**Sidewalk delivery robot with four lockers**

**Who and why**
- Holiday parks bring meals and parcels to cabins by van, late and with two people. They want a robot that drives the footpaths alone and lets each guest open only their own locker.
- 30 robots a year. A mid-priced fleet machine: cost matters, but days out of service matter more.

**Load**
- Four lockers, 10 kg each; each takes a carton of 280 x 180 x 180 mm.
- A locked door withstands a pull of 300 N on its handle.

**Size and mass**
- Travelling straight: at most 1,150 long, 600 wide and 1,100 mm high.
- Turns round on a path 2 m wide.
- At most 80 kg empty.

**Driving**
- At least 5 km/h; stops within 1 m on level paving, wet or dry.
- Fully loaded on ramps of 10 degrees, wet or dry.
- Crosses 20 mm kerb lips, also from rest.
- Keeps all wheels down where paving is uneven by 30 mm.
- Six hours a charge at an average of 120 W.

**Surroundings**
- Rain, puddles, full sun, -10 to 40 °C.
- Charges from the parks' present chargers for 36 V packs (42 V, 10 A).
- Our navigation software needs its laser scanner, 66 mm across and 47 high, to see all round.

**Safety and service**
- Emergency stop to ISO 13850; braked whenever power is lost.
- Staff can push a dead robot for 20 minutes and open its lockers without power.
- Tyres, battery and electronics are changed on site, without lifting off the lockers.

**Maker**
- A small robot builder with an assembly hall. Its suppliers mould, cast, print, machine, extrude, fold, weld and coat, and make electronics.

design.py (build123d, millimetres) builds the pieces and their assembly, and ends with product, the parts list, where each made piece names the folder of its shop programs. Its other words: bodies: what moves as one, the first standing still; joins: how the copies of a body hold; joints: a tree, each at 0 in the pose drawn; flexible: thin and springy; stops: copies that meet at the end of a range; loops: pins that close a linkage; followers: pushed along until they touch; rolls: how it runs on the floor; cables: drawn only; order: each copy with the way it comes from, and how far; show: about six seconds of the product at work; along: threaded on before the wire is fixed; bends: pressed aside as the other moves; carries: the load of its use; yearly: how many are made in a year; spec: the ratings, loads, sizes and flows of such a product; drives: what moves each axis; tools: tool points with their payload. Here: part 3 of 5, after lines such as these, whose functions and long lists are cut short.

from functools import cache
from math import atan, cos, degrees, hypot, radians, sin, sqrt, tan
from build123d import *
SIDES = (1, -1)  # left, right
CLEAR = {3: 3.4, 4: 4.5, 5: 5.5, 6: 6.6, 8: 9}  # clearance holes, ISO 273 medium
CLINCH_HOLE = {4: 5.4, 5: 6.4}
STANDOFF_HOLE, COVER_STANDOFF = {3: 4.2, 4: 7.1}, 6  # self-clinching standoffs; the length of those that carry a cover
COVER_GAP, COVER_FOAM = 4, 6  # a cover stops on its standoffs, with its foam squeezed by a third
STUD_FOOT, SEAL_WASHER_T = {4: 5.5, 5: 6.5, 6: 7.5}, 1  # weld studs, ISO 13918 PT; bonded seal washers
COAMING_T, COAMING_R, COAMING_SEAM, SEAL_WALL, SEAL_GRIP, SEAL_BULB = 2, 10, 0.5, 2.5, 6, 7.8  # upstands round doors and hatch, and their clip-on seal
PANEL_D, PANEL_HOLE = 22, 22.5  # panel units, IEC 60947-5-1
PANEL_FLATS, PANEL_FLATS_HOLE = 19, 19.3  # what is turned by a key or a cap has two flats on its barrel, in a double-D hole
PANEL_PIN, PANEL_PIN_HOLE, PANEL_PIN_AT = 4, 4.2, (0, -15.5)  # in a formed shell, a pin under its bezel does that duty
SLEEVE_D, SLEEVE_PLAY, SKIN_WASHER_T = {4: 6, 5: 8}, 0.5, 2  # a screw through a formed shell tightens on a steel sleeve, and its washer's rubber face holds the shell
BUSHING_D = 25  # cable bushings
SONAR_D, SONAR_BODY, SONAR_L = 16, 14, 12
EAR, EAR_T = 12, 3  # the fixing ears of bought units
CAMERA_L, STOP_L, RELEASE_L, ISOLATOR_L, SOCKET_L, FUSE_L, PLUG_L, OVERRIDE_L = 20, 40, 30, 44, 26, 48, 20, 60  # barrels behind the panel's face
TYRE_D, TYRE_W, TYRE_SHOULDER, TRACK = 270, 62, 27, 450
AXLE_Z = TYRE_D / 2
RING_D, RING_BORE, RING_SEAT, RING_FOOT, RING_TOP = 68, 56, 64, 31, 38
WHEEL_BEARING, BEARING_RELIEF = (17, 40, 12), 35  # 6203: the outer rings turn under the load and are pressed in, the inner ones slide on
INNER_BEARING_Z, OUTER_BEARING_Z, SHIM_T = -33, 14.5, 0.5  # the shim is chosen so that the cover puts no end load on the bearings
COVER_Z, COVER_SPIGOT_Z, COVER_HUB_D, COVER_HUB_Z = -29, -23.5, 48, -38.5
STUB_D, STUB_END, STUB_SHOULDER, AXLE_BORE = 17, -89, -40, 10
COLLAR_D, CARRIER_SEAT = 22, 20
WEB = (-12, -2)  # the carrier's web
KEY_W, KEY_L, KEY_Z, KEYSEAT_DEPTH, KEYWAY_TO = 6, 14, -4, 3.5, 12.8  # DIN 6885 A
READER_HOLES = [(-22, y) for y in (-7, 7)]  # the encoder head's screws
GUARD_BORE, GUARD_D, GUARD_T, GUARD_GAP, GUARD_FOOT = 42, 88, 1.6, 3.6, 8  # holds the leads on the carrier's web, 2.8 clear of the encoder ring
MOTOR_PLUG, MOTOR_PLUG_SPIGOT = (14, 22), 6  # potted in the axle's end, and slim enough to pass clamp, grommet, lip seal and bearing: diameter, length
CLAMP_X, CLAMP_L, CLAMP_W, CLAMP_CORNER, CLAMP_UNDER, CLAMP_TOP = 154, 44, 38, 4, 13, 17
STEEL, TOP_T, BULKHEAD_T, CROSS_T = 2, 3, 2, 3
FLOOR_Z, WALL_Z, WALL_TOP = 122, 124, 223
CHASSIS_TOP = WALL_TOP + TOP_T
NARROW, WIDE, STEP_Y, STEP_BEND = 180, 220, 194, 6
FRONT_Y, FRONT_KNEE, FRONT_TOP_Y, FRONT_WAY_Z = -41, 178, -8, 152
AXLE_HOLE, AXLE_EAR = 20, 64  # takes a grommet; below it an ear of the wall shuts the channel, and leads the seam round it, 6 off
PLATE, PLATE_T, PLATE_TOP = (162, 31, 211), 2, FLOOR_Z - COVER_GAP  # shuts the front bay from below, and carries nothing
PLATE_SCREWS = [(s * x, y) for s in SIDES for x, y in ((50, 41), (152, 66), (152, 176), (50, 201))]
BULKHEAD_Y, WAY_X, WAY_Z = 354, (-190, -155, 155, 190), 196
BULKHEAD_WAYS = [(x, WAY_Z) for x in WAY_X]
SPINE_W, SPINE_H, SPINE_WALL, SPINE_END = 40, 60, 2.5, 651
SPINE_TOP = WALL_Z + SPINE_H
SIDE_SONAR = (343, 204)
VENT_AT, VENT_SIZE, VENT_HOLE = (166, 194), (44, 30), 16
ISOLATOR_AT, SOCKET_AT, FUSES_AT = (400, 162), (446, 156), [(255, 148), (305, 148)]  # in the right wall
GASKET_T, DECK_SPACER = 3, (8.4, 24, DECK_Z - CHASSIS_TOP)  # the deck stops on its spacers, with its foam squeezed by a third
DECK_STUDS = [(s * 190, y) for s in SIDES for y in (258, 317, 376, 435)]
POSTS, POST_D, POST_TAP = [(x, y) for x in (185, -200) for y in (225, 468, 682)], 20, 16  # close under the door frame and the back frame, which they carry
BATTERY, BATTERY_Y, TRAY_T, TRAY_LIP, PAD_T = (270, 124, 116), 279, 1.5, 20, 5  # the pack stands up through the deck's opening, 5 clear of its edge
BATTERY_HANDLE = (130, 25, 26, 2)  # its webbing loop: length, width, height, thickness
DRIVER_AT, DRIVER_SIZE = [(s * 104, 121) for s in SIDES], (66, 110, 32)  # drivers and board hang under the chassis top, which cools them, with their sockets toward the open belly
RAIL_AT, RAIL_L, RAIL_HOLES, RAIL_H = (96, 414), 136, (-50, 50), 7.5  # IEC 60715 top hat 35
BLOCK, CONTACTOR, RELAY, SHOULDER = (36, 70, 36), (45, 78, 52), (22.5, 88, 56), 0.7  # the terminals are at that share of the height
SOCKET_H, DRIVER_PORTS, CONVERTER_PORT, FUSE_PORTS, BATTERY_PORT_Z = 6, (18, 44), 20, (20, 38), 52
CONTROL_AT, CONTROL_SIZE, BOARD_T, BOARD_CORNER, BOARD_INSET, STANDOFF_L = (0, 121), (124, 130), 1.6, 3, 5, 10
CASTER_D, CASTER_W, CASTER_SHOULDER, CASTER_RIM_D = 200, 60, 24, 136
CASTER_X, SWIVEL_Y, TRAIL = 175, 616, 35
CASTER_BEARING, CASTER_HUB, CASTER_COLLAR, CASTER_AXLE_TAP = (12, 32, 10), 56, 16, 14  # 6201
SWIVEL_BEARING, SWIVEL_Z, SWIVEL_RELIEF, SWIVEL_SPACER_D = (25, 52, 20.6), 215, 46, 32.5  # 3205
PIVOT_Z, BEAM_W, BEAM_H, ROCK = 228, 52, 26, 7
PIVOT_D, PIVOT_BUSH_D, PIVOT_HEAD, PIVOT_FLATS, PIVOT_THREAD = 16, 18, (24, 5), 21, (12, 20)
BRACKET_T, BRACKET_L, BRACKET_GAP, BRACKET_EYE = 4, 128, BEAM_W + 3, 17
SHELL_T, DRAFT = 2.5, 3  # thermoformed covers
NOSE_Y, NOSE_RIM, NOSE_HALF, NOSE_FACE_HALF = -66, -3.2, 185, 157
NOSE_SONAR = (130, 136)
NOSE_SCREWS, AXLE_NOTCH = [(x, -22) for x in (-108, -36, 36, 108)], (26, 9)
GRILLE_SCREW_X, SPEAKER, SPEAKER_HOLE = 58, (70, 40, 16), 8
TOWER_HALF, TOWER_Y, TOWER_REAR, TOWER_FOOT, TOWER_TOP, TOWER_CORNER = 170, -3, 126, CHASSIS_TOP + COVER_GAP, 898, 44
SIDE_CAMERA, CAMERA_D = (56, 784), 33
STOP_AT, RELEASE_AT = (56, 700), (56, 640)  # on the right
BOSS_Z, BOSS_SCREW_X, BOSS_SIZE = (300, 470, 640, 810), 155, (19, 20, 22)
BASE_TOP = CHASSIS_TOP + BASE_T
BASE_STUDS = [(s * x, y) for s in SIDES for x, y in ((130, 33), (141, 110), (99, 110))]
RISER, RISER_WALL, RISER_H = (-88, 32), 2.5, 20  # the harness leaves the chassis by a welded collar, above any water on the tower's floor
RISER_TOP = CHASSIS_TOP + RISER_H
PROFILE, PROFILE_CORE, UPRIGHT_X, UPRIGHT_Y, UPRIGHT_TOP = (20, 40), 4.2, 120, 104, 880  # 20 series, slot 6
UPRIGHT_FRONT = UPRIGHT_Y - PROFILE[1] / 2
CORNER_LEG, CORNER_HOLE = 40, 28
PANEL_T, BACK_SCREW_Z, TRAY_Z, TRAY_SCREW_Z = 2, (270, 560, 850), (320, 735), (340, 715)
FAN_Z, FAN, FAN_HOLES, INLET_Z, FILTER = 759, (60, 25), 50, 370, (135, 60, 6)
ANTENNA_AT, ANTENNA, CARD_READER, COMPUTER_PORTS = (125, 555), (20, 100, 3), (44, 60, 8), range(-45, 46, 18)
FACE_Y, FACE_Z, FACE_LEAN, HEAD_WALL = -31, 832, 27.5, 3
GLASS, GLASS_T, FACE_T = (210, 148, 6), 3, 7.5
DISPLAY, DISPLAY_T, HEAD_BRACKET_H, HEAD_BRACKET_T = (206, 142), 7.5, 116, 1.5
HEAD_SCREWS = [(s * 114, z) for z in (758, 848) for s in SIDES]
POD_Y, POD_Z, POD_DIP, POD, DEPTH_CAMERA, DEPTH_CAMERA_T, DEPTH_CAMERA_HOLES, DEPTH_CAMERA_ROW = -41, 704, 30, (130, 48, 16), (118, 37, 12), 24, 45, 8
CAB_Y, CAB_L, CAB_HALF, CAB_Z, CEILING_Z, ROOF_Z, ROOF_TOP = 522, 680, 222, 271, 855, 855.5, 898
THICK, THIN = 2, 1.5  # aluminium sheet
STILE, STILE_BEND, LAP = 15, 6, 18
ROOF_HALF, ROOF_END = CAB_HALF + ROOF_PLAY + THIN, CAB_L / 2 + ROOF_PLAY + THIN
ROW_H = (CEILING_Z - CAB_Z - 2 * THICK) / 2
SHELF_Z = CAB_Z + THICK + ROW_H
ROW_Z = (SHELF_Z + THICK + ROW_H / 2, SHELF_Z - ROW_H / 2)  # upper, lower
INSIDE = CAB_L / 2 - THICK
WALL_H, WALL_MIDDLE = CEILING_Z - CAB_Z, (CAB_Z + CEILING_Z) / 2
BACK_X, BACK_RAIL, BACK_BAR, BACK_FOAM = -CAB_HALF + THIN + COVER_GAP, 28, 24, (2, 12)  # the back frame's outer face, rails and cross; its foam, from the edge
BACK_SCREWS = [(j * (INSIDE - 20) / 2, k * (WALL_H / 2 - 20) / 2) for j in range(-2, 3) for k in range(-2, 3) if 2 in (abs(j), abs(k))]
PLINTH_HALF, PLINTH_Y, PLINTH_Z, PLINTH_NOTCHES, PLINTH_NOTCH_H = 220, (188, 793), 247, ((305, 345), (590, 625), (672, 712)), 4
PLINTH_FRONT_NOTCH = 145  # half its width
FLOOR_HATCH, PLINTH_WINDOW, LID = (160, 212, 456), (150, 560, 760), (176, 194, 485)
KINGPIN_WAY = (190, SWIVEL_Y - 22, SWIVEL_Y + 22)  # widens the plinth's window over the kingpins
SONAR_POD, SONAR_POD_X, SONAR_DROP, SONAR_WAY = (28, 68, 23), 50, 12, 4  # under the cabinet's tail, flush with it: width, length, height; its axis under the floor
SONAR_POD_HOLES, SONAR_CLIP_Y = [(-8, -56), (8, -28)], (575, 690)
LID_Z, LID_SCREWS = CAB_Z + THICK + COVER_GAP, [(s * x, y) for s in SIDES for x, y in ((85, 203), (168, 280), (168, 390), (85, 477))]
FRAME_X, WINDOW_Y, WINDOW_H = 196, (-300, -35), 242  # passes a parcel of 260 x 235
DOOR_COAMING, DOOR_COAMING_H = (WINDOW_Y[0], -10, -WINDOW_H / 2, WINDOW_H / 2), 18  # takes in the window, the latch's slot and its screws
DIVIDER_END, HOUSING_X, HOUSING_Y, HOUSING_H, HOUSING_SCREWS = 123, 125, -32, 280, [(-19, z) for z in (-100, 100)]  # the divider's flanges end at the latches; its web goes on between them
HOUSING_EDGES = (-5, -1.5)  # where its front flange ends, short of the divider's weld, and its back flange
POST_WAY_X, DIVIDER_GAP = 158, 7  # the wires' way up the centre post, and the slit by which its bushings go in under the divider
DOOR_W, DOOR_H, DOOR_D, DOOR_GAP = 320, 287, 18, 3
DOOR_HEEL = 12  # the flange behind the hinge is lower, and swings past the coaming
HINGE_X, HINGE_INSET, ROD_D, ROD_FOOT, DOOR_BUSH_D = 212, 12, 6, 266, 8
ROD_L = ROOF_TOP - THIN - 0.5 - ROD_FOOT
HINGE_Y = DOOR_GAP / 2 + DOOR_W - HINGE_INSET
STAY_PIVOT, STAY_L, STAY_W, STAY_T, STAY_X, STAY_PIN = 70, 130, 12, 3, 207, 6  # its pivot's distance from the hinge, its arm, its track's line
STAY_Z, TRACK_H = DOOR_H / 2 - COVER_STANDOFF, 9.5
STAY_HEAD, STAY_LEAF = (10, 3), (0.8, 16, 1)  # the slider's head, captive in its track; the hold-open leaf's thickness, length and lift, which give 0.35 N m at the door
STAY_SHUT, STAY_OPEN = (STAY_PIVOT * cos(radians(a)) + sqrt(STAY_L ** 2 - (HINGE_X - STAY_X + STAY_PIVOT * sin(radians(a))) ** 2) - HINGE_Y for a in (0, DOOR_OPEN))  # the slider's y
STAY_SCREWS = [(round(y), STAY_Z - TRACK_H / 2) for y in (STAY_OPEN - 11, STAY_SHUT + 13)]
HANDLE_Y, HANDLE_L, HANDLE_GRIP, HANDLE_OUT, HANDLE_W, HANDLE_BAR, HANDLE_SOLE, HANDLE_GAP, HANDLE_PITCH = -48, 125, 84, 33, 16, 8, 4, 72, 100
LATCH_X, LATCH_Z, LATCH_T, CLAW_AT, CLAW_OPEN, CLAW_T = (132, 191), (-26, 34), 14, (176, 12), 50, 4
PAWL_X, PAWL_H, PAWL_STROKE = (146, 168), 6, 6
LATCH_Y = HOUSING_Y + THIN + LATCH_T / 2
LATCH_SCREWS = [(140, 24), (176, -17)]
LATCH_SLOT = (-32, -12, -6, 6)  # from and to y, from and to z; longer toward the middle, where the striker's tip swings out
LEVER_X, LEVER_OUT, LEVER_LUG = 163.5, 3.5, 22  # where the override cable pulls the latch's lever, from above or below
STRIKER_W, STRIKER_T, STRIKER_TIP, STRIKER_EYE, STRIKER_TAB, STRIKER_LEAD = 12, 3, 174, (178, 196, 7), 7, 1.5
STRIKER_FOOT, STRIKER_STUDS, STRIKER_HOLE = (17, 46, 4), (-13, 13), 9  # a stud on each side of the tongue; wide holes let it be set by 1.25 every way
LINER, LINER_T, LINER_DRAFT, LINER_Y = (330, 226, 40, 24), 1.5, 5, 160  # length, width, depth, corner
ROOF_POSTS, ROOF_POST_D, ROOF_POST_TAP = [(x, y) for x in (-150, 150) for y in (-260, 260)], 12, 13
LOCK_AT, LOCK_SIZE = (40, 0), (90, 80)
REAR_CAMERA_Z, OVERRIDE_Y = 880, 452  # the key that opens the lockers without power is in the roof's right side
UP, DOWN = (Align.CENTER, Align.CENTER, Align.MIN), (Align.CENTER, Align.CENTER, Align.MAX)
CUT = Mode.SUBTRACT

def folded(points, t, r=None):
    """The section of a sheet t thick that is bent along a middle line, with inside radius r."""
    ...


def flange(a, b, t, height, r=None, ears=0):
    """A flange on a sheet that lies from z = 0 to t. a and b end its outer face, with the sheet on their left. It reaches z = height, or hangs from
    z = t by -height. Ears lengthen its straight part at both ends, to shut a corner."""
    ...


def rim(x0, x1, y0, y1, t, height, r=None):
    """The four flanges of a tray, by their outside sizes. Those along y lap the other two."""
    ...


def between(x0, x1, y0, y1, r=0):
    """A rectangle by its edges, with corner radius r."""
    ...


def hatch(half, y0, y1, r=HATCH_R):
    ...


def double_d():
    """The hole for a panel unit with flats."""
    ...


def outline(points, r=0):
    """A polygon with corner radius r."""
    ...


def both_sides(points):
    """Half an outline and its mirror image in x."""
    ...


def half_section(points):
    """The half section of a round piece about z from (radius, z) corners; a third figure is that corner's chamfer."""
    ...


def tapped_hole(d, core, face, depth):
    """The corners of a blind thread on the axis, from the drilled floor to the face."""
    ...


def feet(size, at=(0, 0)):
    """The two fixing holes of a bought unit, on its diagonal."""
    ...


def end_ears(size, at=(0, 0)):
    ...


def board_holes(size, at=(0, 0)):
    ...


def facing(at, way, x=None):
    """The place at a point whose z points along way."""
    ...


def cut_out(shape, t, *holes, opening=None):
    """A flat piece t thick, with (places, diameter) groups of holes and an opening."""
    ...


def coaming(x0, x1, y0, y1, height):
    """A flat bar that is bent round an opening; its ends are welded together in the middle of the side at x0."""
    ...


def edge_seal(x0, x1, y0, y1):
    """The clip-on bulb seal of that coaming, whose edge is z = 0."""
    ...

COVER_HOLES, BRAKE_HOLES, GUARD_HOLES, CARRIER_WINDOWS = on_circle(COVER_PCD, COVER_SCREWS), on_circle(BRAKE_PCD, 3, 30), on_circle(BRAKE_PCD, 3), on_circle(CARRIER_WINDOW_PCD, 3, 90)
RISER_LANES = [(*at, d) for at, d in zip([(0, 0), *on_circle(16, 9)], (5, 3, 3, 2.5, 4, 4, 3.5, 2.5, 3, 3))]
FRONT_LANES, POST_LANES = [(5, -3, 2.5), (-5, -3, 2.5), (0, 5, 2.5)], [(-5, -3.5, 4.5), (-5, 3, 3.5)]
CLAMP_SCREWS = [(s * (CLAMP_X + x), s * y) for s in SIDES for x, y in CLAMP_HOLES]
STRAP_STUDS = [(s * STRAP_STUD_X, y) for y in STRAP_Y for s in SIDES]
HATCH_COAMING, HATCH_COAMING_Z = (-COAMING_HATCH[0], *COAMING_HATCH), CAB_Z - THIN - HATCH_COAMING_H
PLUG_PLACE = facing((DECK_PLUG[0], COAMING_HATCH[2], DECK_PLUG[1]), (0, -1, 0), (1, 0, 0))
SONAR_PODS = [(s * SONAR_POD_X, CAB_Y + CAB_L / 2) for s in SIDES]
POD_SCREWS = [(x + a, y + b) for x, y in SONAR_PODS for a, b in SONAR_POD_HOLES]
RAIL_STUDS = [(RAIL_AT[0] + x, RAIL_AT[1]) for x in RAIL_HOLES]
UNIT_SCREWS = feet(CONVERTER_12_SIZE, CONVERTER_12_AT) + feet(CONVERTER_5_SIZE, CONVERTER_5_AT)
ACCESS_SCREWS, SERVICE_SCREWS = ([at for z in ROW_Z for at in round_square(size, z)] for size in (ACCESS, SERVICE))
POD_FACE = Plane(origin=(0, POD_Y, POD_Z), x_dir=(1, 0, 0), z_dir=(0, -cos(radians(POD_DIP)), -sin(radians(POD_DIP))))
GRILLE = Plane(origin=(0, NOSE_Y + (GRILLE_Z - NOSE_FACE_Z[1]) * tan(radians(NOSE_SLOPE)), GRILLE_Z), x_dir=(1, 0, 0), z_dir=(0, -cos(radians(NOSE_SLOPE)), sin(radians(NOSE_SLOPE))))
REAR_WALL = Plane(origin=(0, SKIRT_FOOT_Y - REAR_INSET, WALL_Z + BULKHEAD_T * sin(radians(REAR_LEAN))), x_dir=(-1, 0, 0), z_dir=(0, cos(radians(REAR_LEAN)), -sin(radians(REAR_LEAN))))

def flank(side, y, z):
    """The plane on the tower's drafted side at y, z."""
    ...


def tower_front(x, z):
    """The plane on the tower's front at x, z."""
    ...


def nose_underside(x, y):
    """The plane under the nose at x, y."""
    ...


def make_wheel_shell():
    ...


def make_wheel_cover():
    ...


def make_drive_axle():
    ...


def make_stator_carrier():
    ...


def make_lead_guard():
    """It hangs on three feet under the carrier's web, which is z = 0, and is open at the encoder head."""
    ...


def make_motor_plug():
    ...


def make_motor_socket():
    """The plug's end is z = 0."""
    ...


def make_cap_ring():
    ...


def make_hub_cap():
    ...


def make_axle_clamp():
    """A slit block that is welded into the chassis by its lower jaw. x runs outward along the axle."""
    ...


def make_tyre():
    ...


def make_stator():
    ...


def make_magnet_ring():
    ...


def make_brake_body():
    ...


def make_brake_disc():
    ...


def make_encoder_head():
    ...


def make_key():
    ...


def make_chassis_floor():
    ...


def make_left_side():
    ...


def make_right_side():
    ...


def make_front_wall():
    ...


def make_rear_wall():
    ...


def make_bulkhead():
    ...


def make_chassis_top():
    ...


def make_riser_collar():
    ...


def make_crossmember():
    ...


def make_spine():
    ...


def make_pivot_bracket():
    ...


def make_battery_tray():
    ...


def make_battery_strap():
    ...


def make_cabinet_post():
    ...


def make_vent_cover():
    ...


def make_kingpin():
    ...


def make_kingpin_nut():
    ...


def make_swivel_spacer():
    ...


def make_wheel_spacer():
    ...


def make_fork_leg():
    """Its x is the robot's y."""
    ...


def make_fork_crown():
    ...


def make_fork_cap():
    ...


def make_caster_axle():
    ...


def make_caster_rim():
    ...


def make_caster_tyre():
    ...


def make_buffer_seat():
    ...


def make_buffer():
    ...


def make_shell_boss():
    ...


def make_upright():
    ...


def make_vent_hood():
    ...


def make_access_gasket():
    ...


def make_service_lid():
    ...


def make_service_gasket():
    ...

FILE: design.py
def make_divider():
    half, back = ROW_H / 2, BACK_X + THICK
    with BuildPart() as divider:
        with BuildSketch():
            add(between(back + 2 * THIN, DIVIDER_END, 2 * THIN - half, half - 2 * THIN))
            add(between(DIVIDER_END, FRAME_X - THICK, DIVIDER_GAP - half, half - DIVIDER_GAP))
        extrude(amount=THIN)
        add([flange((back + 2 * THIN, -half), (DIVIDER_END, -half), THIN, LAP), flange((DIVIDER_END, half), (back + 2 * THIN, half), THIN, LAP), flange((back, half - 2 * THIN), (back, 2 * THIN - half), THIN, LAP)])
    return divider.part

def make_door_frame():
    with BuildPart() as frame:
        with BuildSketch():
            Rectangle(2 * INSIDE, ROW_H)
            with Locations(Rot(0, 0, 0), Rot(0, 0, 180)):
                add(between(*WINDOW_Y, -WINDOW_H / 2, WINDOW_H / 2, COAMING_R), mode=CUT)
                add(between(*LATCH_SLOT, 3), mode=CUT)
                with Locations(HOUSING_SCREWS + STAY_SCREWS):
                    Circle(CLEAR[4] / 2, mode=CUT)
        extrude(amount=THICK)
    return frame.part


def make_door_coaming():
    return coaming(*DOOR_COAMING, DOOR_COAMING_H)


def make_plinth():
    bend, foot = 2 * THIN, PLINTH_Z - CAB_Z + THIN
    notch = lambda a, b: outline([(a - 3, foot), (b + 3, foot), (b, foot + PLINTH_NOTCH_H), (a, foot + PLINTH_NOTCH_H)])
    with BuildPart() as plinth:
        with BuildSketch():
            add(between(bend - PLINTH_HALF, PLINTH_HALF - bend, PLINTH_Y[0] + bend, PLINTH_Y[1] - bend))
            add([hatch(*FLOOR_HATCH), hatch(*PLINTH_WINDOW), hatch(*KINGPIN_WAY)], mode=CUT)
            for holes, d in ((POSTS, CLEAR[8]), ([(POST_WAY_X, CAB_Y)], BUSHING_D + 6), ([(HINGE_X, CAB_Y - HINGE_Y)], ROD_D + 1)):
                with Locations(holes):
                    Circle(d / 2, mode=CUT)
        extrude(amount=THIN)
        add(rim(-PLINTH_HALF, PLINTH_HALF, *PLINTH_Y, THIN, PLINTH_Z - CAB_Z))
        with BuildSketch(Plane.YZ):
            add([notch(*ends) for ends in PLINTH_NOTCHES])
        extrude(amount=PLINTH_HALF, both=True, mode=CUT)
        with BuildSketch(Plane.XZ.offset(-PLINTH_Y[0])):
            add(notch(-PLINTH_FRONT_NOTCH, PLINTH_FRONT_NOTCH))
        extrude(amount=-THIN, mode=CUT)
        with Locations([facing((x, PLINTH_Y[1], THIN - SONAR_DROP), (0, 1, 0)) for x, _ in SONAR_PODS]):
            Cylinder(SONAR_WAY, 3 * THIN, mode=CUT)
    return plinth.part


def make_sonar_pod():
    """It hangs from z = 0, and looks along y from y = 0."""
    width, length, height = SONAR_POD
    with BuildPart() as pod:
        extrude(between(-width / 2, width / 2, -length, 0), -height)
        fillet(pod.edges().filter_by(Axis.Y).group_by(Axis.Z)[0], height - SONAR_DROP)
        with Locations(facing((0, 0, -SONAR_DROP), (0, 1, 0))):
            Cylinder(SONAR_BODY / 2 + 0.25, SONAR_L + 4, align=DOWN, mode=CUT)
            Cylinder(SONAR_WAY / 2, length, align=DOWN, mode=CUT)
        with Locations(SONAR_POD_HOLES):
            Cylinder(5 / 2, 8, align=DOWN, mode=CUT)
    return pod.part


def make_roof():
    bend, level = 2 * THIN, REAR_CAMERA_Z - ROOF_TOP + THIN
    with BuildPart() as roof:
        extrude(between(bend - ROOF_HALF, ROOF_HALF - bend, bend - ROOF_END, ROOF_END - bend), THIN)
        add(rim(-ROOF_HALF, ROOF_HALF, -ROOF_END, ROOF_END, THIN, ROOF_Z - ROOF_TOP))
        with Locations(facing((0, ROOF_END, level), (0, 1, 0))):
            Cylinder(PANEL_HOLE / 2, 3 * THIN, mode=CUT)
        with BuildSketch(Plane.YZ.offset(-ROOF_HALF)):
            add(Pos(OVERRIDE_Y - CAB_Y, level) * double_d())
        extrude(amount=THIN, mode=CUT)
    return roof.part


def make_roof_post():
    height = ROOF_TOP - CEILING_Z - 2 * THIN
    with BuildPart() as post:
        revolve(half_section([*tapped_hole(5, 4.2, 0, ROOF_POST_TAP), (ROOF_POST_D / 2, 0, 0.5), (ROOF_POST_D / 2, height), (0, height)]), Axis.Z)
    return post.part


def foam_frame(width, height, band, t):
    return cut_out(between(-width / 2, width / 2, -height / 2, height / 2, 2), t, opening=between(band - width / 2, width / 2 - band, band - height / 2, height / 2 - band))


def make_back_frame():
    width, height = INSIDE - BACK_RAIL - BACK_BAR / 2, WALL_H / 2 - BACK_RAIL - BACK_BAR / 2
    with BuildPart() as frame:
        with BuildSketch():
            Rectangle(2 * INSIDE, WALL_H)
            with GridLocations(width + BACK_BAR, height + BACK_BAR, 2, 2):
                RectangleRounded(width, height, 6, mode=CUT)
            with Locations(BACK_SCREWS):
                Circle(STANDOFF_HOLE[4] / 2, mode=CUT)
        extrude(amount=THICK)
    return frame.part


def make_back_panel():
    return cut_out(between(0.8 - INSIDE, INSIDE - 0.8, -WALL_H / 2, WALL_H / 2 - 0.8, 2), THIN, (BACK_SCREWS, CLEAR[4]))


def make_door():
    """A tray that lies on its face; x runs from the hinge to the centre seam, as the product's y."""
    x0, x1, bend = -DOOR_GAP / 2 - DOOR_W, -DOOR_GAP / 2, 2 * THICK
    with BuildPart() as door:
        with BuildSketch():
            add(between(x0 + bend, x1 - bend, bend - DOOR_H / 2, DOOR_H / 2 - bend))
            with Locations([(HANDLE_Y, s * HANDLE_PITCH / 2) for s in SIDES]):
                Circle(CLEAR[5] / 2, mode=CUT)
        extrude(amount=THICK)
        add(rim(x0, x1, -DOOR_H / 2, DOOR_H / 2, THICK, DOOR_D))
        extrude(Pos(0, 0, DOOR_HEEL) * between(x0, x0 + THICK, -DOOR_H / 2, DOOR_H / 2), DOOR_D, mode=CUT)
        with Locations((-HINGE_Y, 0, CAB_HALF - HINGE_X)):
            Cylinder(DOOR_BUSH_D / 2, 2 * DOOR_H, rotation=(90, 0, 0), mode=CUT)
        with Locations((STAY_PIVOT - HINGE_Y, -DOOR_H / 2, CAB_HALF - HINGE_X)):
            Cylinder(STANDOFF_HOLE[4] / 2, 3 * THICK, rotation=(90, 0, 0), mode=CUT)
    return door.part


def make_stay_arm():
    pivot, slider = Vector(HINGE_X, STAY_PIVOT - HINGE_Y), Vector(STAY_X, STAY_SHUT)
    with BuildPart() as arm:
        with BuildSketch():
            SlotCenterPoint((pivot + slider) / 2, slider, STAY_W)
            with Locations(pivot):
                Circle(STANDOFF_HOLE[4] / 2 + 0.1, mode=CUT)
        extrude(amount=STAY_T)
        with Locations(slider):
            Cylinder(STAY_PIN / 2, STAY_PIN, align=DOWN)
            with Locations((0, 0, -STAY_PIN)):
                Cylinder(STAY_HEAD[0] / 2, STAY_HEAD[1], align=UP)
    return arm.part


def make_stay_leaf():
    """The slider's head snaps past its hump as the door comes to its stop."""
    t, length, lift = STAY_LEAF
    wall, hump = STAY_X - STAY_HEAD[0] / 2, STAY_OPEN + 4
    with BuildPart() as leaf:
        with BuildSketch(Plane.XY.offset(-STAY_PIN)):
            add(folded([(wall - 1.2, hump + length + 6), (wall - 1.2, hump + 3), (wall + lift - 0.17, hump), (wall - 1.2, hump - 3)], t))
        extrude(amount=STAY_HEAD[1])
    return leaf.part


def make_stay_track():
    neck, head = STAY_PIN / 2 + 0.1, STAY_HEAD[0] / 2 + 0.1
    with BuildPart() as track:
        with BuildSketch(Plane.XY.offset(-0.1)):
            add(between(FRAME_X, STAY_X + 7, STAY_OPEN - 8, STAY_SHUT + 18))
            add(between(FRAME_X, FRAME_X + 8.5, STAY_OPEN - 16, STAY_OPEN))
        extrude(amount=-TRACK_H)
        with BuildSketch():
            add(between(STAY_X - neck, STAY_X + neck, STAY_OPEN - STAY_PIN / 2, STAY_SHUT + STAY_PIN))
        extrude(amount=-STAY_PIN, mode=CUT)
        with BuildSketch(Plane.XY.offset(-STAY_PIN - 0.2)):
            add(between(STAY_X - head, STAY_X + head, STAY_OPEN - head - 0.5, STAY_SHUT + STAY_PIN + 2))
            add(between(FRAME_X + 2, STAY_X, STAY_OPEN - 2, STAY_OPEN + 4 + STAY_LEAF[1]))
        extrude(amount=STAY_HEAD[1] + 0.3, mode=CUT)
        add(make_stay_leaf(), mode=CUT)
        with Locations([facing((FRAME_X, y, z - STAY_Z), (1, 0, 0)) for y, z in STAY_SCREWS]):
            Cylinder(4 / 2, 7, align=UP, mode=CUT)
    return track.part


def make_handle():
    with BuildPart() as handle:
        with BuildSketch(Plane.YZ):
            add(outline(both_sides([(HANDLE_L / 2, 0), (HANDLE_L / 2, 5), (HANDLE_GRIP / 2, HANDLE_OUT)])))
            add(outline(both_sides([(HANDLE_GAP / 2 + 3, HANDLE_SOLE), (HANDLE_GAP / 2 - 3, HANDLE_OUT - HANDLE_BAR)])), mode=CUT)
        extrude(amount=HANDLE_W / 2, both=True)
        chamfer(handle.edges().filter_by(lambda edge: edge.center().Z > 0.1 and abs(edge.center().X) > 1), 1.5)
        with Locations([(0, s * HANDLE_PITCH / 2) for s in SIDES]):
            Cylinder(6 / 2, 10, align=UP, mode=CUT)
    return handle.part


def make_hinge_rod():
    with BuildPart() as rod:
        Cylinder(ROD_D / 2, ROD_L, align=UP)
    return rod.part


def make_striker():
    """The tongue; its tab is plug welded in the foot."""
    (eye_from, eye_to, eye_w), skin = STRIKER_EYE, CAB_HALF - THICK
    with BuildPart() as striker:
        with BuildSketch() as blank:
            add(between(STRIKER_TIP, skin - STRIKER_FOOT[2], -STRIKER_W / 2, STRIKER_W / 2))
            chamfer(blank.vertices().group_by(Axis.X)[0], STRIKER_LEAD)
            add(between(eye_to, skin - 1, -STRIKER_TAB / 2, STRIKER_TAB / 2))
            add(between(eye_from, eye_to, -eye_w / 2, eye_w / 2, 1), mode=CUT)
        extrude(amount=STRIKER_T / 2, both=True)
    return striker.part


def make_striker_foot():
    with BuildPart() as foot:
        with BuildSketch():
            RectangleRounded(*STRIKER_FOOT[:2], 3)
            Rectangle(STRIKER_TAB + 0.3, STRIKER_T + 0.3, mode=CUT)
            with Locations([(0, z) for z in STRIKER_STUDS]):
                Circle(STRIKER_HOLE / 2, mode=CUT)
        extrude(amount=STRIKER_FOOT[2])
    return foot.part


def make_latch_housing():
    front, back, y = FRAME_X - THICK - THIN / 2, HOUSING_X + THIN / 2, HOUSING_Y + THIN / 2
    with BuildPart() as housing:
        extrude(folded([(front, HOUSING_EDGES[0]), (front, y), (back, y), (back, HOUSING_EDGES[1])], THIN), HOUSING_H / 2, both=True)
        with BuildSketch(Plane.YZ.offset(FRAME_X)):
            add(between(HOUSING_Y - 1, 0, *LATCH_SLOT[2:]))
        extrude(amount=STRIKER_TIP - 3 - FRAME_X, mode=CUT)
        with Locations([facing((front, *at), (1, 0, 0)) for at in HOUSING_SCREWS]):
            Cylinder(CLINCH_HOLE[4] / 2, 2 * THIN, mode=CUT)
        with Locations([facing((x, y, z), (0, 1, 0)) for x, z in LATCH_SCREWS]):
            Cylinder(CLEAR[4] / 2, 2 * THIN, mode=CUT)
    return housing.part


def make_latch_case():
    side = LATCH_T / 2
    with BuildPart() as case:
        with BuildSketch(Plane.XZ):
            add(between(*LATCH_X, *LATCH_Z, 3))
            add(between(STRIKER_TIP - 3, LATCH_X[1], -2.5, 2.5), mode=CUT)
        extrude(amount=side, both=True)
        with BuildSketch(Plane.XZ):
            add(between(CLAW_AT[0] - 14, LATCH_X[1], -10, CLAW_AT[1] + 9))
            add(between(PAWL_X[0] - PAWL_STROKE, PAWL_X[1], CLAW_AT[1] - PAWL_H - 0.2, CLAW_AT[1]))
            with Locations(CLAW_AT):
                Circle(2.5, mode=CUT)
        extrude(amount=CLAW_T / 2 + 0.1, both=True, mode=CUT)
        with Locations([facing((x, -side, z), (0, 1, 0)) for x, z in LATCH_SCREWS]):
            Cylinder(4 / 2, 9, align=UP, mode=CUT)
        with BuildSketch(Plane.XZ.offset(-side)):  # the override lever, and a lug for its cable's sheath on either side
            SlotCenterPoint(((PAWL_X[0] + LEVER_X) / 2, 0), (LEVER_X, 0), 6)
            add([between(LEVER_X - 4, LEVER_X + 4, *sorted((s * LEVER_LUG, s * (LEVER_LUG - 4)))) for s in SIDES])
        extrude(amount=-2 * LEVER_OUT)
    return case.part


def make_latch_claw():
    """A fork. The striker's bar drives its tail back, and so draws its tooth into the eye until the pawl drops under its heel; set free, its spring throws the bar out."""
    (x, z), tooth, top = CLAW_AT, STRIKER_EYE[0] + 0.3, STRIKER_T / 2
    with BuildPart() as claw:
        with BuildSketch(Plane.XZ):
            add(outline([(x - 12, z), (x - 6, z), (x - 7.5, 0), (x - 8, -6.5), (x - 5, -7.5), (STRIKER_TIP, top), (STRIKER_TIP, top + 2), (tooth, top + 2), (tooth, -top - 0.5), (tooth + 2.5, -top - 0.5),
                         (x + 7, 3), (x + 6, z), (x, z + 6), (x - 11, z + 5)]))
            with Locations(CLAW_AT):
                Circle(6.5)
                Circle(2.55, mode=CUT)
        extrude(amount=CLAW_T / 2, both=True)
    return claw.part


def make_latch_pawl():
    (back, tip), top = PAWL_X, CLAW_AT[1] - 0.1
    with BuildPart() as pawl:
        with BuildSketch(Plane.XZ):
            add(outline([(back, top), (back, top - PAWL_H), (tip - 5.5, top - PAWL_H), (tip, top - 1), (tip, top)]))
        extrude(amount=CLAW_T / 2, both=True)
    return pawl.part


def liner_room(past=0):
    length, width, depth, corner = LINER
    with BuildPart() as room:
        for z in (LINER_T, depth + past):
            with BuildSketch(Plane.XY.offset(z)):
                inset = LINER_T + (depth - z) * tan(radians(LINER_DRAFT))
                RectangleRounded(length - 2 * inset, width - 2 * inset, corner - inset)
        loft(ruled=True)
        fillet(room.edges().group_by(Axis.Z)[0], 8)
    return room.part


def make_liner():
    length, width, depth, corner = LINER
    with BuildPart() as liner:
        for z in (0, depth):
            with BuildSketch(Plane.XY.offset(z)):
                inset = (depth - z) * tan(radians(LINER_DRAFT))
                RectangleRounded(length - 2 * inset, width - 2 * inset, corner - inset)
        loft(ruled=True)
        fillet(liner.edges().group_by(Axis.Z)[0], 8 + LINER_T)
        add(liner_room(5), mode=CUT)
    return liner.part


# Circuit boards

def bare_board(size):
    with BuildPart() as board:
        with BuildSketch():
            RectangleRounded(*size, BOARD_CORNER)
            with Locations(board_holes(size)):
                Circle(3.2 / 2, mode=CUT)
        extrude(amount=BOARD_T)
    return board.part


def make_control_board():
    return bare_board(CONTROL_SIZE)


def make_lock_board():
    return bare_board(LOCK_SIZE)


# Bought units and standard parts

def unit(size, sockets, fins=0, ears=(), hole=CLEAR[4]):
    """A cased unit that stands on z = 0, with sockets (x, y, z) and cooling fins. It is fixed by its ears, or by two M4 holes underneath."""
    with BuildPart() as case:
        with BuildSketch():
            RectangleRounded(size[0], size[1], 3)
        extrude(amount=size[2])
        if fins:
            with Locations((0, 0, size[2])), GridLocations((size[0] - 8) / fins, 0, fins, 1):
                Box(3, size[1] - 48, 12, mode=CUT)
        with Locations(sockets):
            Box(*[2 * SOCKET_H] * 3)
        if ears:
            with BuildSketch():
                with Locations(ears):
                    Rectangle(EAR + 1, EAR + 1)
                    Circle(hole / 2, mode=CUT)
            extrude(amount=EAR_T)
        else:
            with Locations(feet(size)):
                Cylinder(4 / 2, 9, align=UP, mode=CUT)
    return case.part


def side_ports(size, *ys):
    return [(s * size[0] / 2, y, size[2] / 2) for s in SIDES for y in ys]


def rail_unit(width, length, height):
    """A unit that clips on the rail, whose top is z = 0."""
    with BuildPart() as case:
        with BuildSketch(Plane.YZ):
            add(outline(both_sides([(17.5, 0), (17.5, -4), (length / 2, -4), (length / 2, height * SHOULDER), (22.5, height * SHOULDER), (22.5, height)])))
        extrude(amount=width / 2, both=True)
    return case.part


def make_rail():
    with BuildPart() as rail:
        extrude(Plane.YZ * folded(both_sides([(-17.5, RAIL_H - 0.5), (-13, RAIL_H - 0.5), (-13, 0.5)]), 1, 0.8), RAIL_L / 2, both=True)
        with Locations([(x, 0) for x in RAIL_HOLES]):
            Hole(6.3 / 2)
    return rail.part


def make_battery():
    with BuildPart() as pack:
        Box(*BATTERY, align=UP)
        fillet(pack.edges(), 4)
        with Locations((-BATTERY[0] / 2, 0, BATTERY_PORT_Z)):
            Box(16, 24, 14)
        length, width, height, t = BATTERY_HANDLE
        extrude(Plane.XZ * folded(both_sides([(-length / 2, BATTERY[2] - t), (20 - length / 2, BATTERY[2] + height)]), t, 10), width / 2, both=True)
    return pack.part


def make_fan():
    size, depth = FAN
    with BuildPart() as fan:
        with BuildSketch():
            RectangleRounded(size, size, 4)
            Circle(size / 2 - 2, mode=CUT)
            Circle(13)
            with PolarLocations(20, 7):
                Rectangle(20, 4, rotation=25)
            with GridLocations(FAN_HOLES, FAN_HOLES, 2, 2):
                Circle(4 / 2, mode=CUT)
        extrude(amount=depth)
    return fan.part


def make_corner_bracket():
    with BuildPart() as bracket:
        extrude(Plane.YZ * outline([(0, 0), (-CORNER_LEG, 0), (-CORNER_LEG, 4), (-4, CORNER_LEG), (0, CORNER_LEG)]), 10, both=True)
        extrude(Plane.YZ * between(-CORNER_LEG, -4, 4, CORNER_LEG), 7, both=True, mode=CUT)
        with Locations(Pos(0, -CORNER_HOLE, 0), facing((0, 0, CORNER_HOLE), (0, 1, 0))):
            Cylinder(CLEAR[4] / 2, 10, mode=CUT)
    return bracket.part


def make_t_nut():
    """Its sprung ball bears on the slot's floor, and keeps it where it is put."""
    with BuildPart() as nut:
        extrude(Plane.XZ * outline(both_sides([(2.9, -0.4), (2.9, -1.8), (5.2, -1.8), (5.2, -3.2), (3.2, -5.2)])), 8, both=True)
        with Locations((0, 5, -4.6)):
            Sphere(1.5)
        Hole(4 / 2)
    return nut.part


def make_cable_clip():
    with BuildPart() as clip:
        Box(14, 14, 1.5, align=DOWN)
        Box(7, 5, SONAR_DROP + 3.5, align=DOWN)
        with Locations(facing((0, 0, -SONAR_DROP), (0, 1, 0))):
            Hole(3 / 2)
    return clip.part


def turned(*points):
    with BuildPart() as part:
        revolve(half_section(list(points)), Axis.Z)
    return part.part


def ring(bore, d, z0, z1):
    return turned((bore / 2, z0), (d / 2, z0), (d / 2, z1), (bore / 2, z1))


def bearing(size):
    """Inner and outer ring."""
    bore, d, width = size
    split_at = bore + 0.32 * (d - bore)
    return ring(bore, split_at, 0, width), turned((split_at / 2 + 0.2, 0), (d / 2, 0, 0.3), (d / 2, width, 0.3), (split_at / 2 + 0.2, width))


def flanged_bush(bore, d, length, flange_d, flange_t):
    return turned((bore / 2, -length), (d / 2, -length, 0.3), (d / 2, 0), (flange_d / 2, 0), (flange_d / 2, flange_t), (bore / 2, flange_t))


def cable_entry(lanes):
    """A rubber plug that seals round each of its cables: (x, y, diameter)."""
    with BuildPart() as plug:
        revolve(half_section([(0, -4), (BUSHING_D / 2 + 0.3, -4, 0.5), (BUSHING_D / 2 + 0.3, 0), (BUSHING_D / 2 + 2, 0), (BUSHING_D / 2 + 2, 1.5), (0, 1.5)]), Axis.Z)
        for x, y, d in lanes:
            with Locations((x, y)):
                Hole(d / 2)
    return plug.part


def panel_unit(length, *front, d=PANEL_D):
    """A threaded barrel behind the panel's face, and the front's (radius, z) corners."""
    return turned((0, -length), (d / 2, -length, 1), (d / 2, 0), *front)


def flatted_unit(length, *front):
    """A panel unit for a double-D hole."""
    with BuildPart() as part:
        add(panel_unit(length, *front))
        with GridLocations(PANEL_FLATS + PANEL_D, 0, 2, 1):
            Box(PANEL_D, PANEL_D, length, align=DOWN, mode=CUT)
    return part.part


def make_release_button():
    with BuildPart() as switch:
        add(slotted(panel_unit(RELEASE_L, (19, 0), (19, 2, 0.5), (13, 2), (13, 5, 1), (0, 5)), 5))
        with Locations(PANEL_PIN_AT):
            Cylinder(PANEL_PIN / 2, SHELL_T - 0.2, align=DOWN)
    return switch.part


def make_isolator():
    with BuildPart() as switch:
        add(flatted_unit(ISOLATOR_L, (20, 0), (20, 6, 2), (0, 6)))
        with Locations((0, 0, 6)):
            Cylinder(9, 6, align=UP)
            Box(2, 9, 20, mode=CUT)
    return switch.part


def slotted(part, top):
    """A panel unit with a slot in its face, for a key or a screwdriver."""
    with BuildPart() as keyed:
        add(part)
        with Locations((0, 0, top)):
            Box(2, 10, 6, mode=CUT)
    return keyed.part


def screw(d, length, button=False, pin=0):
    """ISO 4762, or ISO 7380 with a button head; a security screw has a pin in its socket."""
    r, h, key = {3: (2.85, 1.65, 2), 4: (3.8, 2.2, 2.5), 5: (4.75, 2.75, 3), 6: (5.25, 3.3, 4), 8: (7, 4.4, 5)}[d] if button else {3: (2.75, 3, 2.5), 4: (3.5, 4, 3), 6: (5, 6, 5), 8: (6.5, 8, 6)}[d]
    head = [(r, 0.15 * h), (0.8 * r, 0.65 * h), (0.5 * r, h)] if button else [(r, h, 0.1 * d)]
    with BuildPart() as part:
        revolve(half_section([(0, -length), (d / 2, -length, 0.1 * d), (d / 2, 0), (r, 0), *head, (0, h)]), Axis.Z)
        with BuildSketch(Plane.XY.offset(h)):
            RegularPolygon(key / 2, 6, major_radius=False)
            if pin:
                Circle(pin / 2, mode=CUT)
        extrude(amount=-0.55 * h, mode=CUT)
    return part.part


def countersunk_screw(d, length):
    """ISO 10642."""
    with BuildPart() as part:
        revolve(half_section([(0, -length), (d / 2, -length, 0.1 * d), (d / 2, -0.62 * d), (1.12 * d, 0), (0, 0)]), Axis.Z)
        with BuildSketch():
            RegularPolygon(0.3 * d, 6, major_radius=False)
        extrude(amount=-0.4 * d, mode=CUT)
    return part.part


def weld_stud(d, length):
    return turned((0, 0), (STUD_FOOT[d] / 2, 0), (STUD_FOOT[d] / 2, 0.8), (d / 2, 0.8), (d / 2, length, 0.1 * d), (0, length))


def o_ring(bore, cord):
    with BuildPart() as part:
        Torus((bore + cord) / 2, cord / 2)
    return part.part


def nut(d, across_flats, height, collar=0, flange_d=0):
    with BuildPart() as part:
        with BuildSketch():
            RegularPolygon(across_flats / 2, 6, major_radius=False)
        extrude(amount=height)
        if collar:
            Cylinder(0.45 * across_flats, height + collar, align=UP)
        if flange_d:
            Cylinder(flange_d / 2, 0.2 * d, align=UP)
        Hole(d / 2)
    return part.part


def clinch_nut(d):
    body = {4: 7.9, 5: 8.7}[d]
    return turned((d / 2, -0.9), (CLINCH_HOLE[d] / 2, -0.9), (CLINCH_HOLE[d] / 2, 0), (body / 2, 0), (body / 2, 2), (d / 2, 2))


def slab(width, length, height):
    with BuildPart() as part:
        with BuildSketch():
            RectangleRounded(width, length, 3)
        extrude(amount=height)
    return part.part


# Places

WHEELS = [Rot(0, 0, turn) * Pos(TRACK / 2, 0, AXLE_Z) * Rot(0, 90, 0) for turn in (0, 180)]
CASTERS = [Pos(s * CASTER_X, SWIVEL_Y, 0) for s in SIDES]
HUBS = [caster * Pos(0, TRAIL, CASTER_D / 2) * Rot(0, 90, 0) for caster in CASTERS]
HUB_ENDS = [hub * Rot(turn, 0, 0) for hub in HUBS for turn in (0, 180)]
CABINET = Pos(0, CAB_Y, 0)
LOCKERS = [CABINET * Pos(0, 0, z) * Rot(turn, 0, 0) for z in ROW_Z for turn in (0, 180)]  # doors 1 to 4
X, Y, Z = Vector(1, 0, 0), Vector(0, 1, 0), Vector(0, 0, 1)
FLIP = Rot(180, 0, 0)
BACK_FACE, ACCESS_FACE, SERVICE_FACE = TOWER_REAR - PANEL_T, TOWER_REAR + COVER_GAP + THIN, CAB_Y - INSIDE + COVER_GAP + THIN
HANGING = Rot(0, 180, 0)
T_NUTS = [*(facing((s * UPRIGHT_X, UPRIGHT_FRONT, z), -Y, X) for s in SIDES for z in (BASE_TOP + CORNER_HOLE, *TRAY_SCREW_Z)), *(facing((s * UPRIGHT_X, BACK_FACE, z), Y, X) for s in SIDES for z in BACK_SCREW_Z)]
BOSSES = [facing((s * BOSS_SCREW_X, BACK_FACE, z), Y, X * s) for s in SIDES for z in BOSS_Z]
SONARS = [*(facing((s * NOSE_SONAR[0], NOSE_Y, NOSE_SONAR[1]), -Y) for s in SIDES), *(facing((s * WIDE, *SIDE_SONAR), X * s) for s in SIDES),
          *(facing((*at, CAB_Z - SONAR_DROP), Y) for at in SONAR_PODS)]
CAMERAS = [*(flank(s, *SIDE_CAMERA).location for s in SIDES), facing((0, CAB_Y + ROOF_END, REAR_CAMERA_Z), Y)]
STOP, RELEASE, CARD_PLACE = flank(-1, *STOP_AT).location, flank(-1, *RELEASE_AT).location, flank(1, *STOP_AT).location * Pos(0, 0, -SHELL_T) * FLIP
ISOLATOR, SOCKET, PLUG = facing((-WIDE, *ISOLATOR_AT), -X, Y), facing((-WIDE, *SOCKET_AT), -X, Y), Pos(0, 0, HATCH_COAMING_Z) * PLUG_PLACE
FUSES, OVERRIDE = [facing((-WIDE, *at), -X, Y) for at in FUSES_AT], facing((-ROOF_HALF, OVERRIDE_Y, REAR_CAMERA_Z), -X, Y)
HOODS = [facing((0, ACCESS_FACE, z), Y, -X) for z in (INLET_Z, FAN_Z)]
PANEL_UNITS = [(CAMERAS[0], SHELL_T), (CAMERAS[1], SHELL_T), (CAMERAS[2], THIN), (STOP, SHELL_T), (RELEASE, SHELL_T), *((place, STEEL) for place in (ISOLATOR, SOCKET, *FUSES)), (OVERRIDE, THIN)]
BUSHINGS = [*(facing((x, BULKHEAD_Y, z), -Y) for x, z in BULKHEAD_WAYS), *(Pos(POST_WAY_X, CAB_Y, z) for z in (SHELF_Z + THICK, CEILING_Z + THIN)), Pos(*RISER, WALL_TOP) * FLIP]
CONTROL_Z, LOCK_Z, RAIL_Z = WALL_TOP - STANDOFF_L, CEILING_Z + STANDOFF_L, WALL_Z + RAIL_H
BACK = facing((-CAB_HALF, CAB_Y, WALL_MIDDLE), X, Y)
INTO_FOAM = Pos(0, 0, (COVER_GAP - COVER_FOAM) / 2)  # seals are drawn at their free size

# Screws' seats: z runs out of the work
ON_SEAL, ON_WASHER, ON_SKIN = Pos(0, 0, SEAL_WASHER_T), Pos(0, 0, 0.8), Pos(0, 0, SKIN_WASHER_T)
CLAMP_SEATS, UNIT_SEATS = [Pos(*at, FLOOR_Z - CROSS_T) * FLIP for at in CLAMP_SCREWS], [Pos(*at, FLOOR_Z) * FLIP for at in UNIT_SCREWS]
PLATE_SEATS = [Pos(*at, PLATE_TOP - PLATE_T) * FLIP for at in PLATE_SCREWS]
NOSE_SEATS = [nose_underside(*at).location for at in NOSE_SCREWS]
GRILLE_SEATS = [GRILLE.location * Pos(s * GRILLE_SCREW_X, 0, -SHELL_T) * FLIP for s in SIDES]
CORNER_SEATS = [facing((s * UPRIGHT_X, UPRIGHT_FRONT - 4, BASE_TOP + CORNER_HOLE), -Y) for s in SIDES]
TRAY_SEATS = [facing((s * UPRIGHT_X, UPRIGHT_FRONT - PANEL_T, z), -Y) for s in SIDES for z in TRAY_SCREW_Z]
FRAME_SEATS = [facing((s * UPRIGHT_X, TOWER_REAR, z), Y) for s in SIDES for z in BACK_SCREW_Z]
ACCESS_SEATS, SERVICE_SEATS = [facing((x, ACCESS_FACE, z), Y) for x, z in ACCESS_SCREWS], [facing((x, SERVICE_FACE, z), Y) for x, z in SERVICE_SCREWS]
HEAD_SEATS = [tower_front(*at).location * Pos(0, 0, -SHELL_T) * FLIP for at in HEAD_SCREWS]
HANDLE_SEATS = [place * facing((CAB_HALF - THICK, HANDLE_Y, s * HANDLE_PITCH / 2), -X) for place in LOCKERS for s in SIDES]
STRIKER_SEATS = [place * facing((CAB_HALF - THICK - STRIKER_FOOT[2], LATCH_Y, z), -X) for place in LOCKERS for z in STRIKER_STUDS]
STAY_SEATS = [place * facing((HINGE_X, STAY_PIVOT - HINGE_Y, STAY_Z), -Z) for place in LOCKERS]
TRACK_SEATS = [place * facing((FRAME_X - THICK, *at), -X) for place in LOCKERS for at in STAY_SCREWS]
CABINET_SEATS, LID_SEATS = [Pos(*at, CAB_Z + THICK) for at in POSTS], [Pos(*at, LID_Z + THICK) for at in LID_SCREWS]

BACK_SEATS, POD_SEATS = [BACK * Pos(*at) * FLIP for at in BACK_SCREWS], [Pos(*at, CAB_Z + THICK) for at in POD_SCREWS]
ROOF_SEATS = [CABINET * Pos(*at, CEILING_Z) * FLIP for at in ROOF_POSTS]
CAMERA_SEATS = [POD_FACE.location * Pos(s * DEPTH_CAMERA_HOLES / 2, DEPTH_CAMERA_ROW, -DEPTH_CAMERA_T - HEAD_WALL) * FLIP for s in SIDES]

HANDS = list(enumerate(zip(("left", "right"), SIDES), 1))
DOORS = [(k, z, s) for k, (z, s) in enumerate(((z, s) for z in ROW_Z for s in SIDES), 1)]
LINERS = [(0, CAB_Y - s * LINER_Y, LID_Z + THICK if k == 3 else z - ROW_H / 2) for k, z, s in DOORS]

if __name__ == "__main__":
    shell, cover, axle, carrier, tyre, stator, magnets = make_wheel_shell(), make_wheel_cover(), make_drive_axle(), make_stator_carrier(), make_tyre(), make_stator(), make_magnet_ring()
    brake_body, brake_disc, encoder_head, key, cap_ring, hub_cap, clamp = make_brake_body(), make_brake_disc(), make_encoder_head(), make_key(), make_cap_ring(), make_hub_cap(), make_axle_clamp()
    encoder_ring, lip_seal = ring(COVER_HUB_D + 0.05, 60, COVER_SPIGOT_Z, -20), ring(WHEEL_BEARING[0] - 0.5, BEARING_RELIEF + 0.3, COVER_HUB_Z, COVER_HUB_Z + 5)
    lead_guard, motor_plug, motor_socket = make_lead_guard(), make_motor_plug(), make_motor_socket()
    shim, end_cap = ring(WHEEL_BEARING[0] + 0.1, 24, -SHIM_T, 0), turned((0, -4), (BEARING_RELIEF / 2 + 0.4, -4, 0.5), (BEARING_RELIEF / 2 + 0.4, 0), (0, 0))
    wheel_inner, wheel_outer = bearing(WHEEL_BEARING)
    swivel_inner, swivel_outer = bearing(SWIVEL_BEARING)
    caster_inner, caster_outer = bearing(CASTER_BEARING)
    crown, leg, fork_cap, kingpin, swivel_spacer, wheel_spacer, caster_axle = make_fork_crown(), make_fork_leg(), make_fork_cap(), make_kingpin(), make_swivel_spacer(), make_wheel_spacer(), make_caster_axle()
    caster_rim, caster_tyre, kingpin_nut, buffer, buffer_seat = make_caster_rim(), make_caster_tyre(), make_kingpin_nut(), make_buffer(), make_buffer_seat()
    pivot_bush, door_bush, bushing = flanged_bush(PIVOT_D + 0.03, PIVOT_BUSH_D, 16, 24, 1), flanged_bush(ROD_D + 0.08, DOOR_BUSH_D, 4, 12, 1), flanged_bush(21, BUSHING_D, 4, 29, 1.5)
    strap, post, vent, boss, upright, corner, t_nut = make_battery_strap(), make_cabinet_post(), make_vent_cover(), make_shell_boss(), make_upright(), make_corner_bracket(), make_t_nut()
    divider, frame, seal, roof_post, liner = make_divider(), make_door_frame(), edge_seal(*DOOR_COAMING), make_roof_post(), make_liner()
    access_gasket, service_gasket, service_lid = make_access_gasket(), make_service_gasket(), make_service_lid()
    door, handle, rod, striker, housing, latch_case, claw = make_door(), make_handle(), make_hinge_rod(), make_striker(), make_latch_housing(), make_latch_case(), make_latch_claw()
    door_coaming, stay_arm, stay_track, stay_leaf, striker_foot, pawl = make_door_coaming(), make_stay_arm(), make_stay_track(), make_stay_leaf(), make_striker_foot(), make_latch_pawl()
    fuse, hood, sonar_pod, cable_clip = slotted(flatted_unit(FUSE_L, (14, 0), (14, 4), (11, 4), (11, 8, 1), (0, 8)), 8), make_vent_hood(), make_sonar_pod(), make_cable_clip()
    driver = unit(DRIVER_SIZE, [(x, y, DRIVER_SIZE[2]) for x in (-DRIVER_PORTS[0], 0, DRIVER_PORTS[0]) for y in (-DRIVER_PORTS[1], DRIVER_PORTS[1])], 7, end_ears(DRIVER_SIZE), STUD_FOOT[4] + 0.5)
    sonar = turned((0, -SONAR_L), (SONAR_BODY / 2, -SONAR_L, 0.5), (SONAR_BODY / 2, 0), (SONAR_D / 2, 0), (SONAR_D / 2, 1.2, 0.5), (0, 1.2))
    camera = panel_unit(CAMERA_L, (CAMERA_D / 2, 0), (CAMERA_D / 2, 3, 1.2), (10, 3), (9, 1.5), (6, 3), (0, 3.8))
    panel_nut, antenna, rod_clip = ring(PANEL_D, 28, -5, 0), slab(*ANTENNA), ring(ROD_D - 0.09, 12, 0, 1.3)
    m3x6, m3x8, m3x10, m3x30, m4x12, m8x35 = screw(3, 6), screw(3, 8), screw(3, 10), screw(3, 30), screw(4, 12), screw(8, 35)
    security_screw, roof_screw = screw(4, 8, True, 1), screw(5, 12, True, 1.2)
    b4x6, b4x8, b4x10, b4x12, b5x10, b5x12, b5x16, b6x16, b8x16 = (screw(d, length, True) for d, length in ((4, 6), (4, 8), (4, 10), (4, 12), (5, 10), (5, 12), (5, 16), (6, 16), (8, 16)))
    m4_nut, m5_nut, m6_nut, m8_nut, m12_nut = nut(4, 7, 4.5, flange_d=10), nut(5, 8, 5, 2.1, 11.8), nut(6, 10, 6.5, 2.6, 14.2), nut(8, 13, 8.5, 2.6, 17.9), nut(12, 18, 10.8, 3.6)
    clinch_4, clinch_5 = clinch_nut(4), clinch_nut(5)
    washer_4, striker_washer, m12_washer, deck_spacer = ring(4.3, 9, 0, 0.8), ring(5.3, 15, 0, 1.2), ring(13, 24, 0, 2.5), ring(*DECK_SPACER[:2], 0, DECK_SPACER[2])
    seal_3, seal_4, seal_5, seal_8 = (ring(d, outside, 0, SEAL_WASHER_T) for d, outside in ((3.1, 7), (4.1, 9), (5.1, 10), (8.1, 16)))
    skin_washer_4, skin_washer_5 = (ring(d + 0.3, 3 * d, 0, SKIN_WASHER_T) for d in SLEEVE_D)
    sleeve_4, sleeve_5 = (ring(d + 0.3, outside, -SHELL_T, 0) for d, outside in SLEEVE_D.items())
    insert_3, insert_4, insert_5, standoff_3, standoff_4 = ring(3, 4, -4, 0), ring(4, 5, -6, 0), ring(5, 6, -8, 0), ring(3, STANDOFF_HOLE[3], 0, STANDOFF_L), ring(4, STANDOFF_HOLE[4], 0, COVER_STANDOFF)
    stud_4, stud_5, stud_6, board_post = weld_stud(4, 8), weld_stud(5, 16), weld_stud(6, 16), turned((0, 0), (3, 0), (3, STANDOFF_L), (1.5, STANDOFF_L), (1.5, 3), (0, 3))
    swivel_top, pivot_front = SWIVEL_Z + SWIVEL_BEARING[2], facing((0, SWIVEL_Y - BRACKET_GAP / 2 - BRACKET_T, PIVOT_Z), -Y, X)
    bracket_back = -FACE_T - DISPLAY_T - HEAD_BRACKET_T

    assembly = Compound(children=[
        Pos(0, 0, FLOOR_Z) * make_chassis_floor(),  # Chassis floor-1
        make_left_side(),  # Left side-1
        make_right_side(),  # Right side-1
        make_front_wall(),  # Front wall-1
        REAR_WALL.location * make_rear_wall(),  # Rear wall-1
        facing((0, BULKHEAD_Y + BULKHEAD_T, 0), -Y, X) * make_bulkhead(),  # Bulkhead-1
        Pos(0, 0, WALL_TOP) * make_chassis_top(),  # Chassis top-1
        Pos(*RISER, CHASSIS_TOP) * make_riser_collar(),  # Riser collar-1
        Pos(0, 0, FLOOR_Z) * make_crossmember(),  # Crossmember-1
        Pos(0, BULKHEAD_Y + BULKHEAD_T, WALL_Z + SPINE_H / 2) * make_spine(),  # Spine-1
        Pos(0, SWIVEL_Y, SPINE_TOP) * make_pivot_bracket(),  # Pivot bracket-1
        Pos(0, BATTERY_Y, WALL_Z) * make_battery_tray(),  # Battery tray-1
        *[Pos(*at, WALL_Z) * stud_4 for at in STRAP_STUDS],  # Strap stud
        *[Pos(*at, WALL_Z) * weld_stud(4, 6) for at in RAIL_STUDS],  # Rail stud
        *[Pos(*at, CHASSIS_TOP) * stud_6 for at in DECK_STUDS + BASE_STUDS],  # Top stud
        *[Pos(*at, WALL_Z) * FLIP * standoff_4 for at in PLATE_SCREWS],  # Plate standoff
        *[nose_underside(*at).location * Pos(0, 0, -SHELL_T - STEEL) * FLIP * clinch_5 for at in NOSE_SCREWS],  # Apron nut
        *[place * bushing for place in BUSHINGS],  # Cable bushing
        facing((0, FRONT_Y + STEEL, FRONT_WAY_Z), Y, -X) * cable_entry(FRONT_LANES),  # Nose grommet-1
        Pos(*RISER, RISER_TOP) * cable_entry(RISER_LANES),  # Tower grommet-1
        *[facing((s * NARROW, 0, AXLE_Z), X * s) * flanged_bush(STUB_D - 0.5, AXLE_HOLE + 0.4, STEEL + 1, 22, 1) for s in SIDES],  # Axle grommet
        *[facing((s * NARROW, *VENT_AT), X * s, Y * s) * vent for s in SIDES],  # Vent cover
        *[facing((s * (NARROW - STEEL), *VENT_AT), X * -s) * turned((0, 0), (12.5, 0), (12.5, 0.4), (0, 0.4)) for s in SIDES],  # Vent membrane

        *[place * axle for place in WHEELS],  # Drive axle
        *[place * Pos(CARRIER_SEAT / 2 - KEYSEAT_DEPTH, 0, KEY_Z) * key for place in WHEELS],  # Key
        *[place * carrier for place in WHEELS],  # Stator carrier
        *[place * stator for place in WHEELS],  # Stator
        *[place * brake_body for place in WHEELS],  # Brake body
        *[place * brake_disc for place in WHEELS],  # Brake disc
        *[place * Pos(*at, WEB[0]) * FLIP * screw(4, 16) for place in WHEELS for at in BRAKE_HOLES],  # Brake screw
        *[place * encoder_head for place in WHEELS],  # Encoder head
        *[place * Pos(*at, WEB[0] - 4) * FLIP * m3x10 for place in WHEELS for at in READER_HOLES],  # Encoder screw
        *[place * Pos(0, 0, WEB[0]) * lead_guard for place in WHEELS],  # Lead guard
        *[place * Pos(*at, WEB[0] - GUARD_GAP - GUARD_T) * FLIP * m3x10 for place in WHEELS for at in GUARD_HOLES],  # Guard screw
        *[place * Pos(0, 0, STUB_END) * motor_plug for place in WHEELS],  # Motor plug
        *[place * Pos(0, 0, STUB_END - MOTOR_PLUG[1]) * motor_socket for place in WHEELS],  # Motor socket
        *[place * encoder_ring for place in WHEELS],  # Encoder ring
        *[place * Pos(0, 0, z) * wheel_inner for place in WHEELS for z in (INNER_BEARING_Z, OUTER_BEARING_Z)],  # Wheel bearing inner
        *[place * Pos(0, 0, z) * wheel_outer for place in WHEELS for z in (INNER_BEARING_Z, OUTER_BEARING_Z)],  # Wheel bearing outer
        *[place * lip_seal for place in WHEELS],  # Lip seal
        *[place * Pos(0, 0, OUTER_BEARING_Z) * shim for place in WHEELS],  # Shim
        *[place * Pos(0, 0, RING_FOOT) * end_cap for place in WHEELS],  # End cap
        *[place * shell for place in WHEELS],  # Wheel shell
        *[place * magnets for place in WHEELS],  # Magnet ring
        *[Pos(s * TRACK / 2, 0, AXLE_Z) * Rot(0, 90, 0) * tyre for s in SIDES],  # Tyre
        *[place * cover for place in WHEELS],  # Wheel cover
        *[place * Pos(*at, COVER_Z) * FLIP * b4x12 for place in WHEELS for at in COVER_HOLES],  # Cover screw
        *[place * hub_cap for place in WHEELS],  # Hub cap
        *[place * cap_ring for place in WHEELS],  # Cap ring
        *[Pos(s * CLAMP_X, 0, AXLE_Z) * Rot(0, 0, 90 - 90 * s) * clamp for s in SIDES],  # Axle clamp
        *[seat * seal_8 for seat in CLAMP_SEATS],  # Clamp washer
        *[seat * ON_SEAL * m8x35 for seat in CLAMP_SEATS],  # Clamp screw
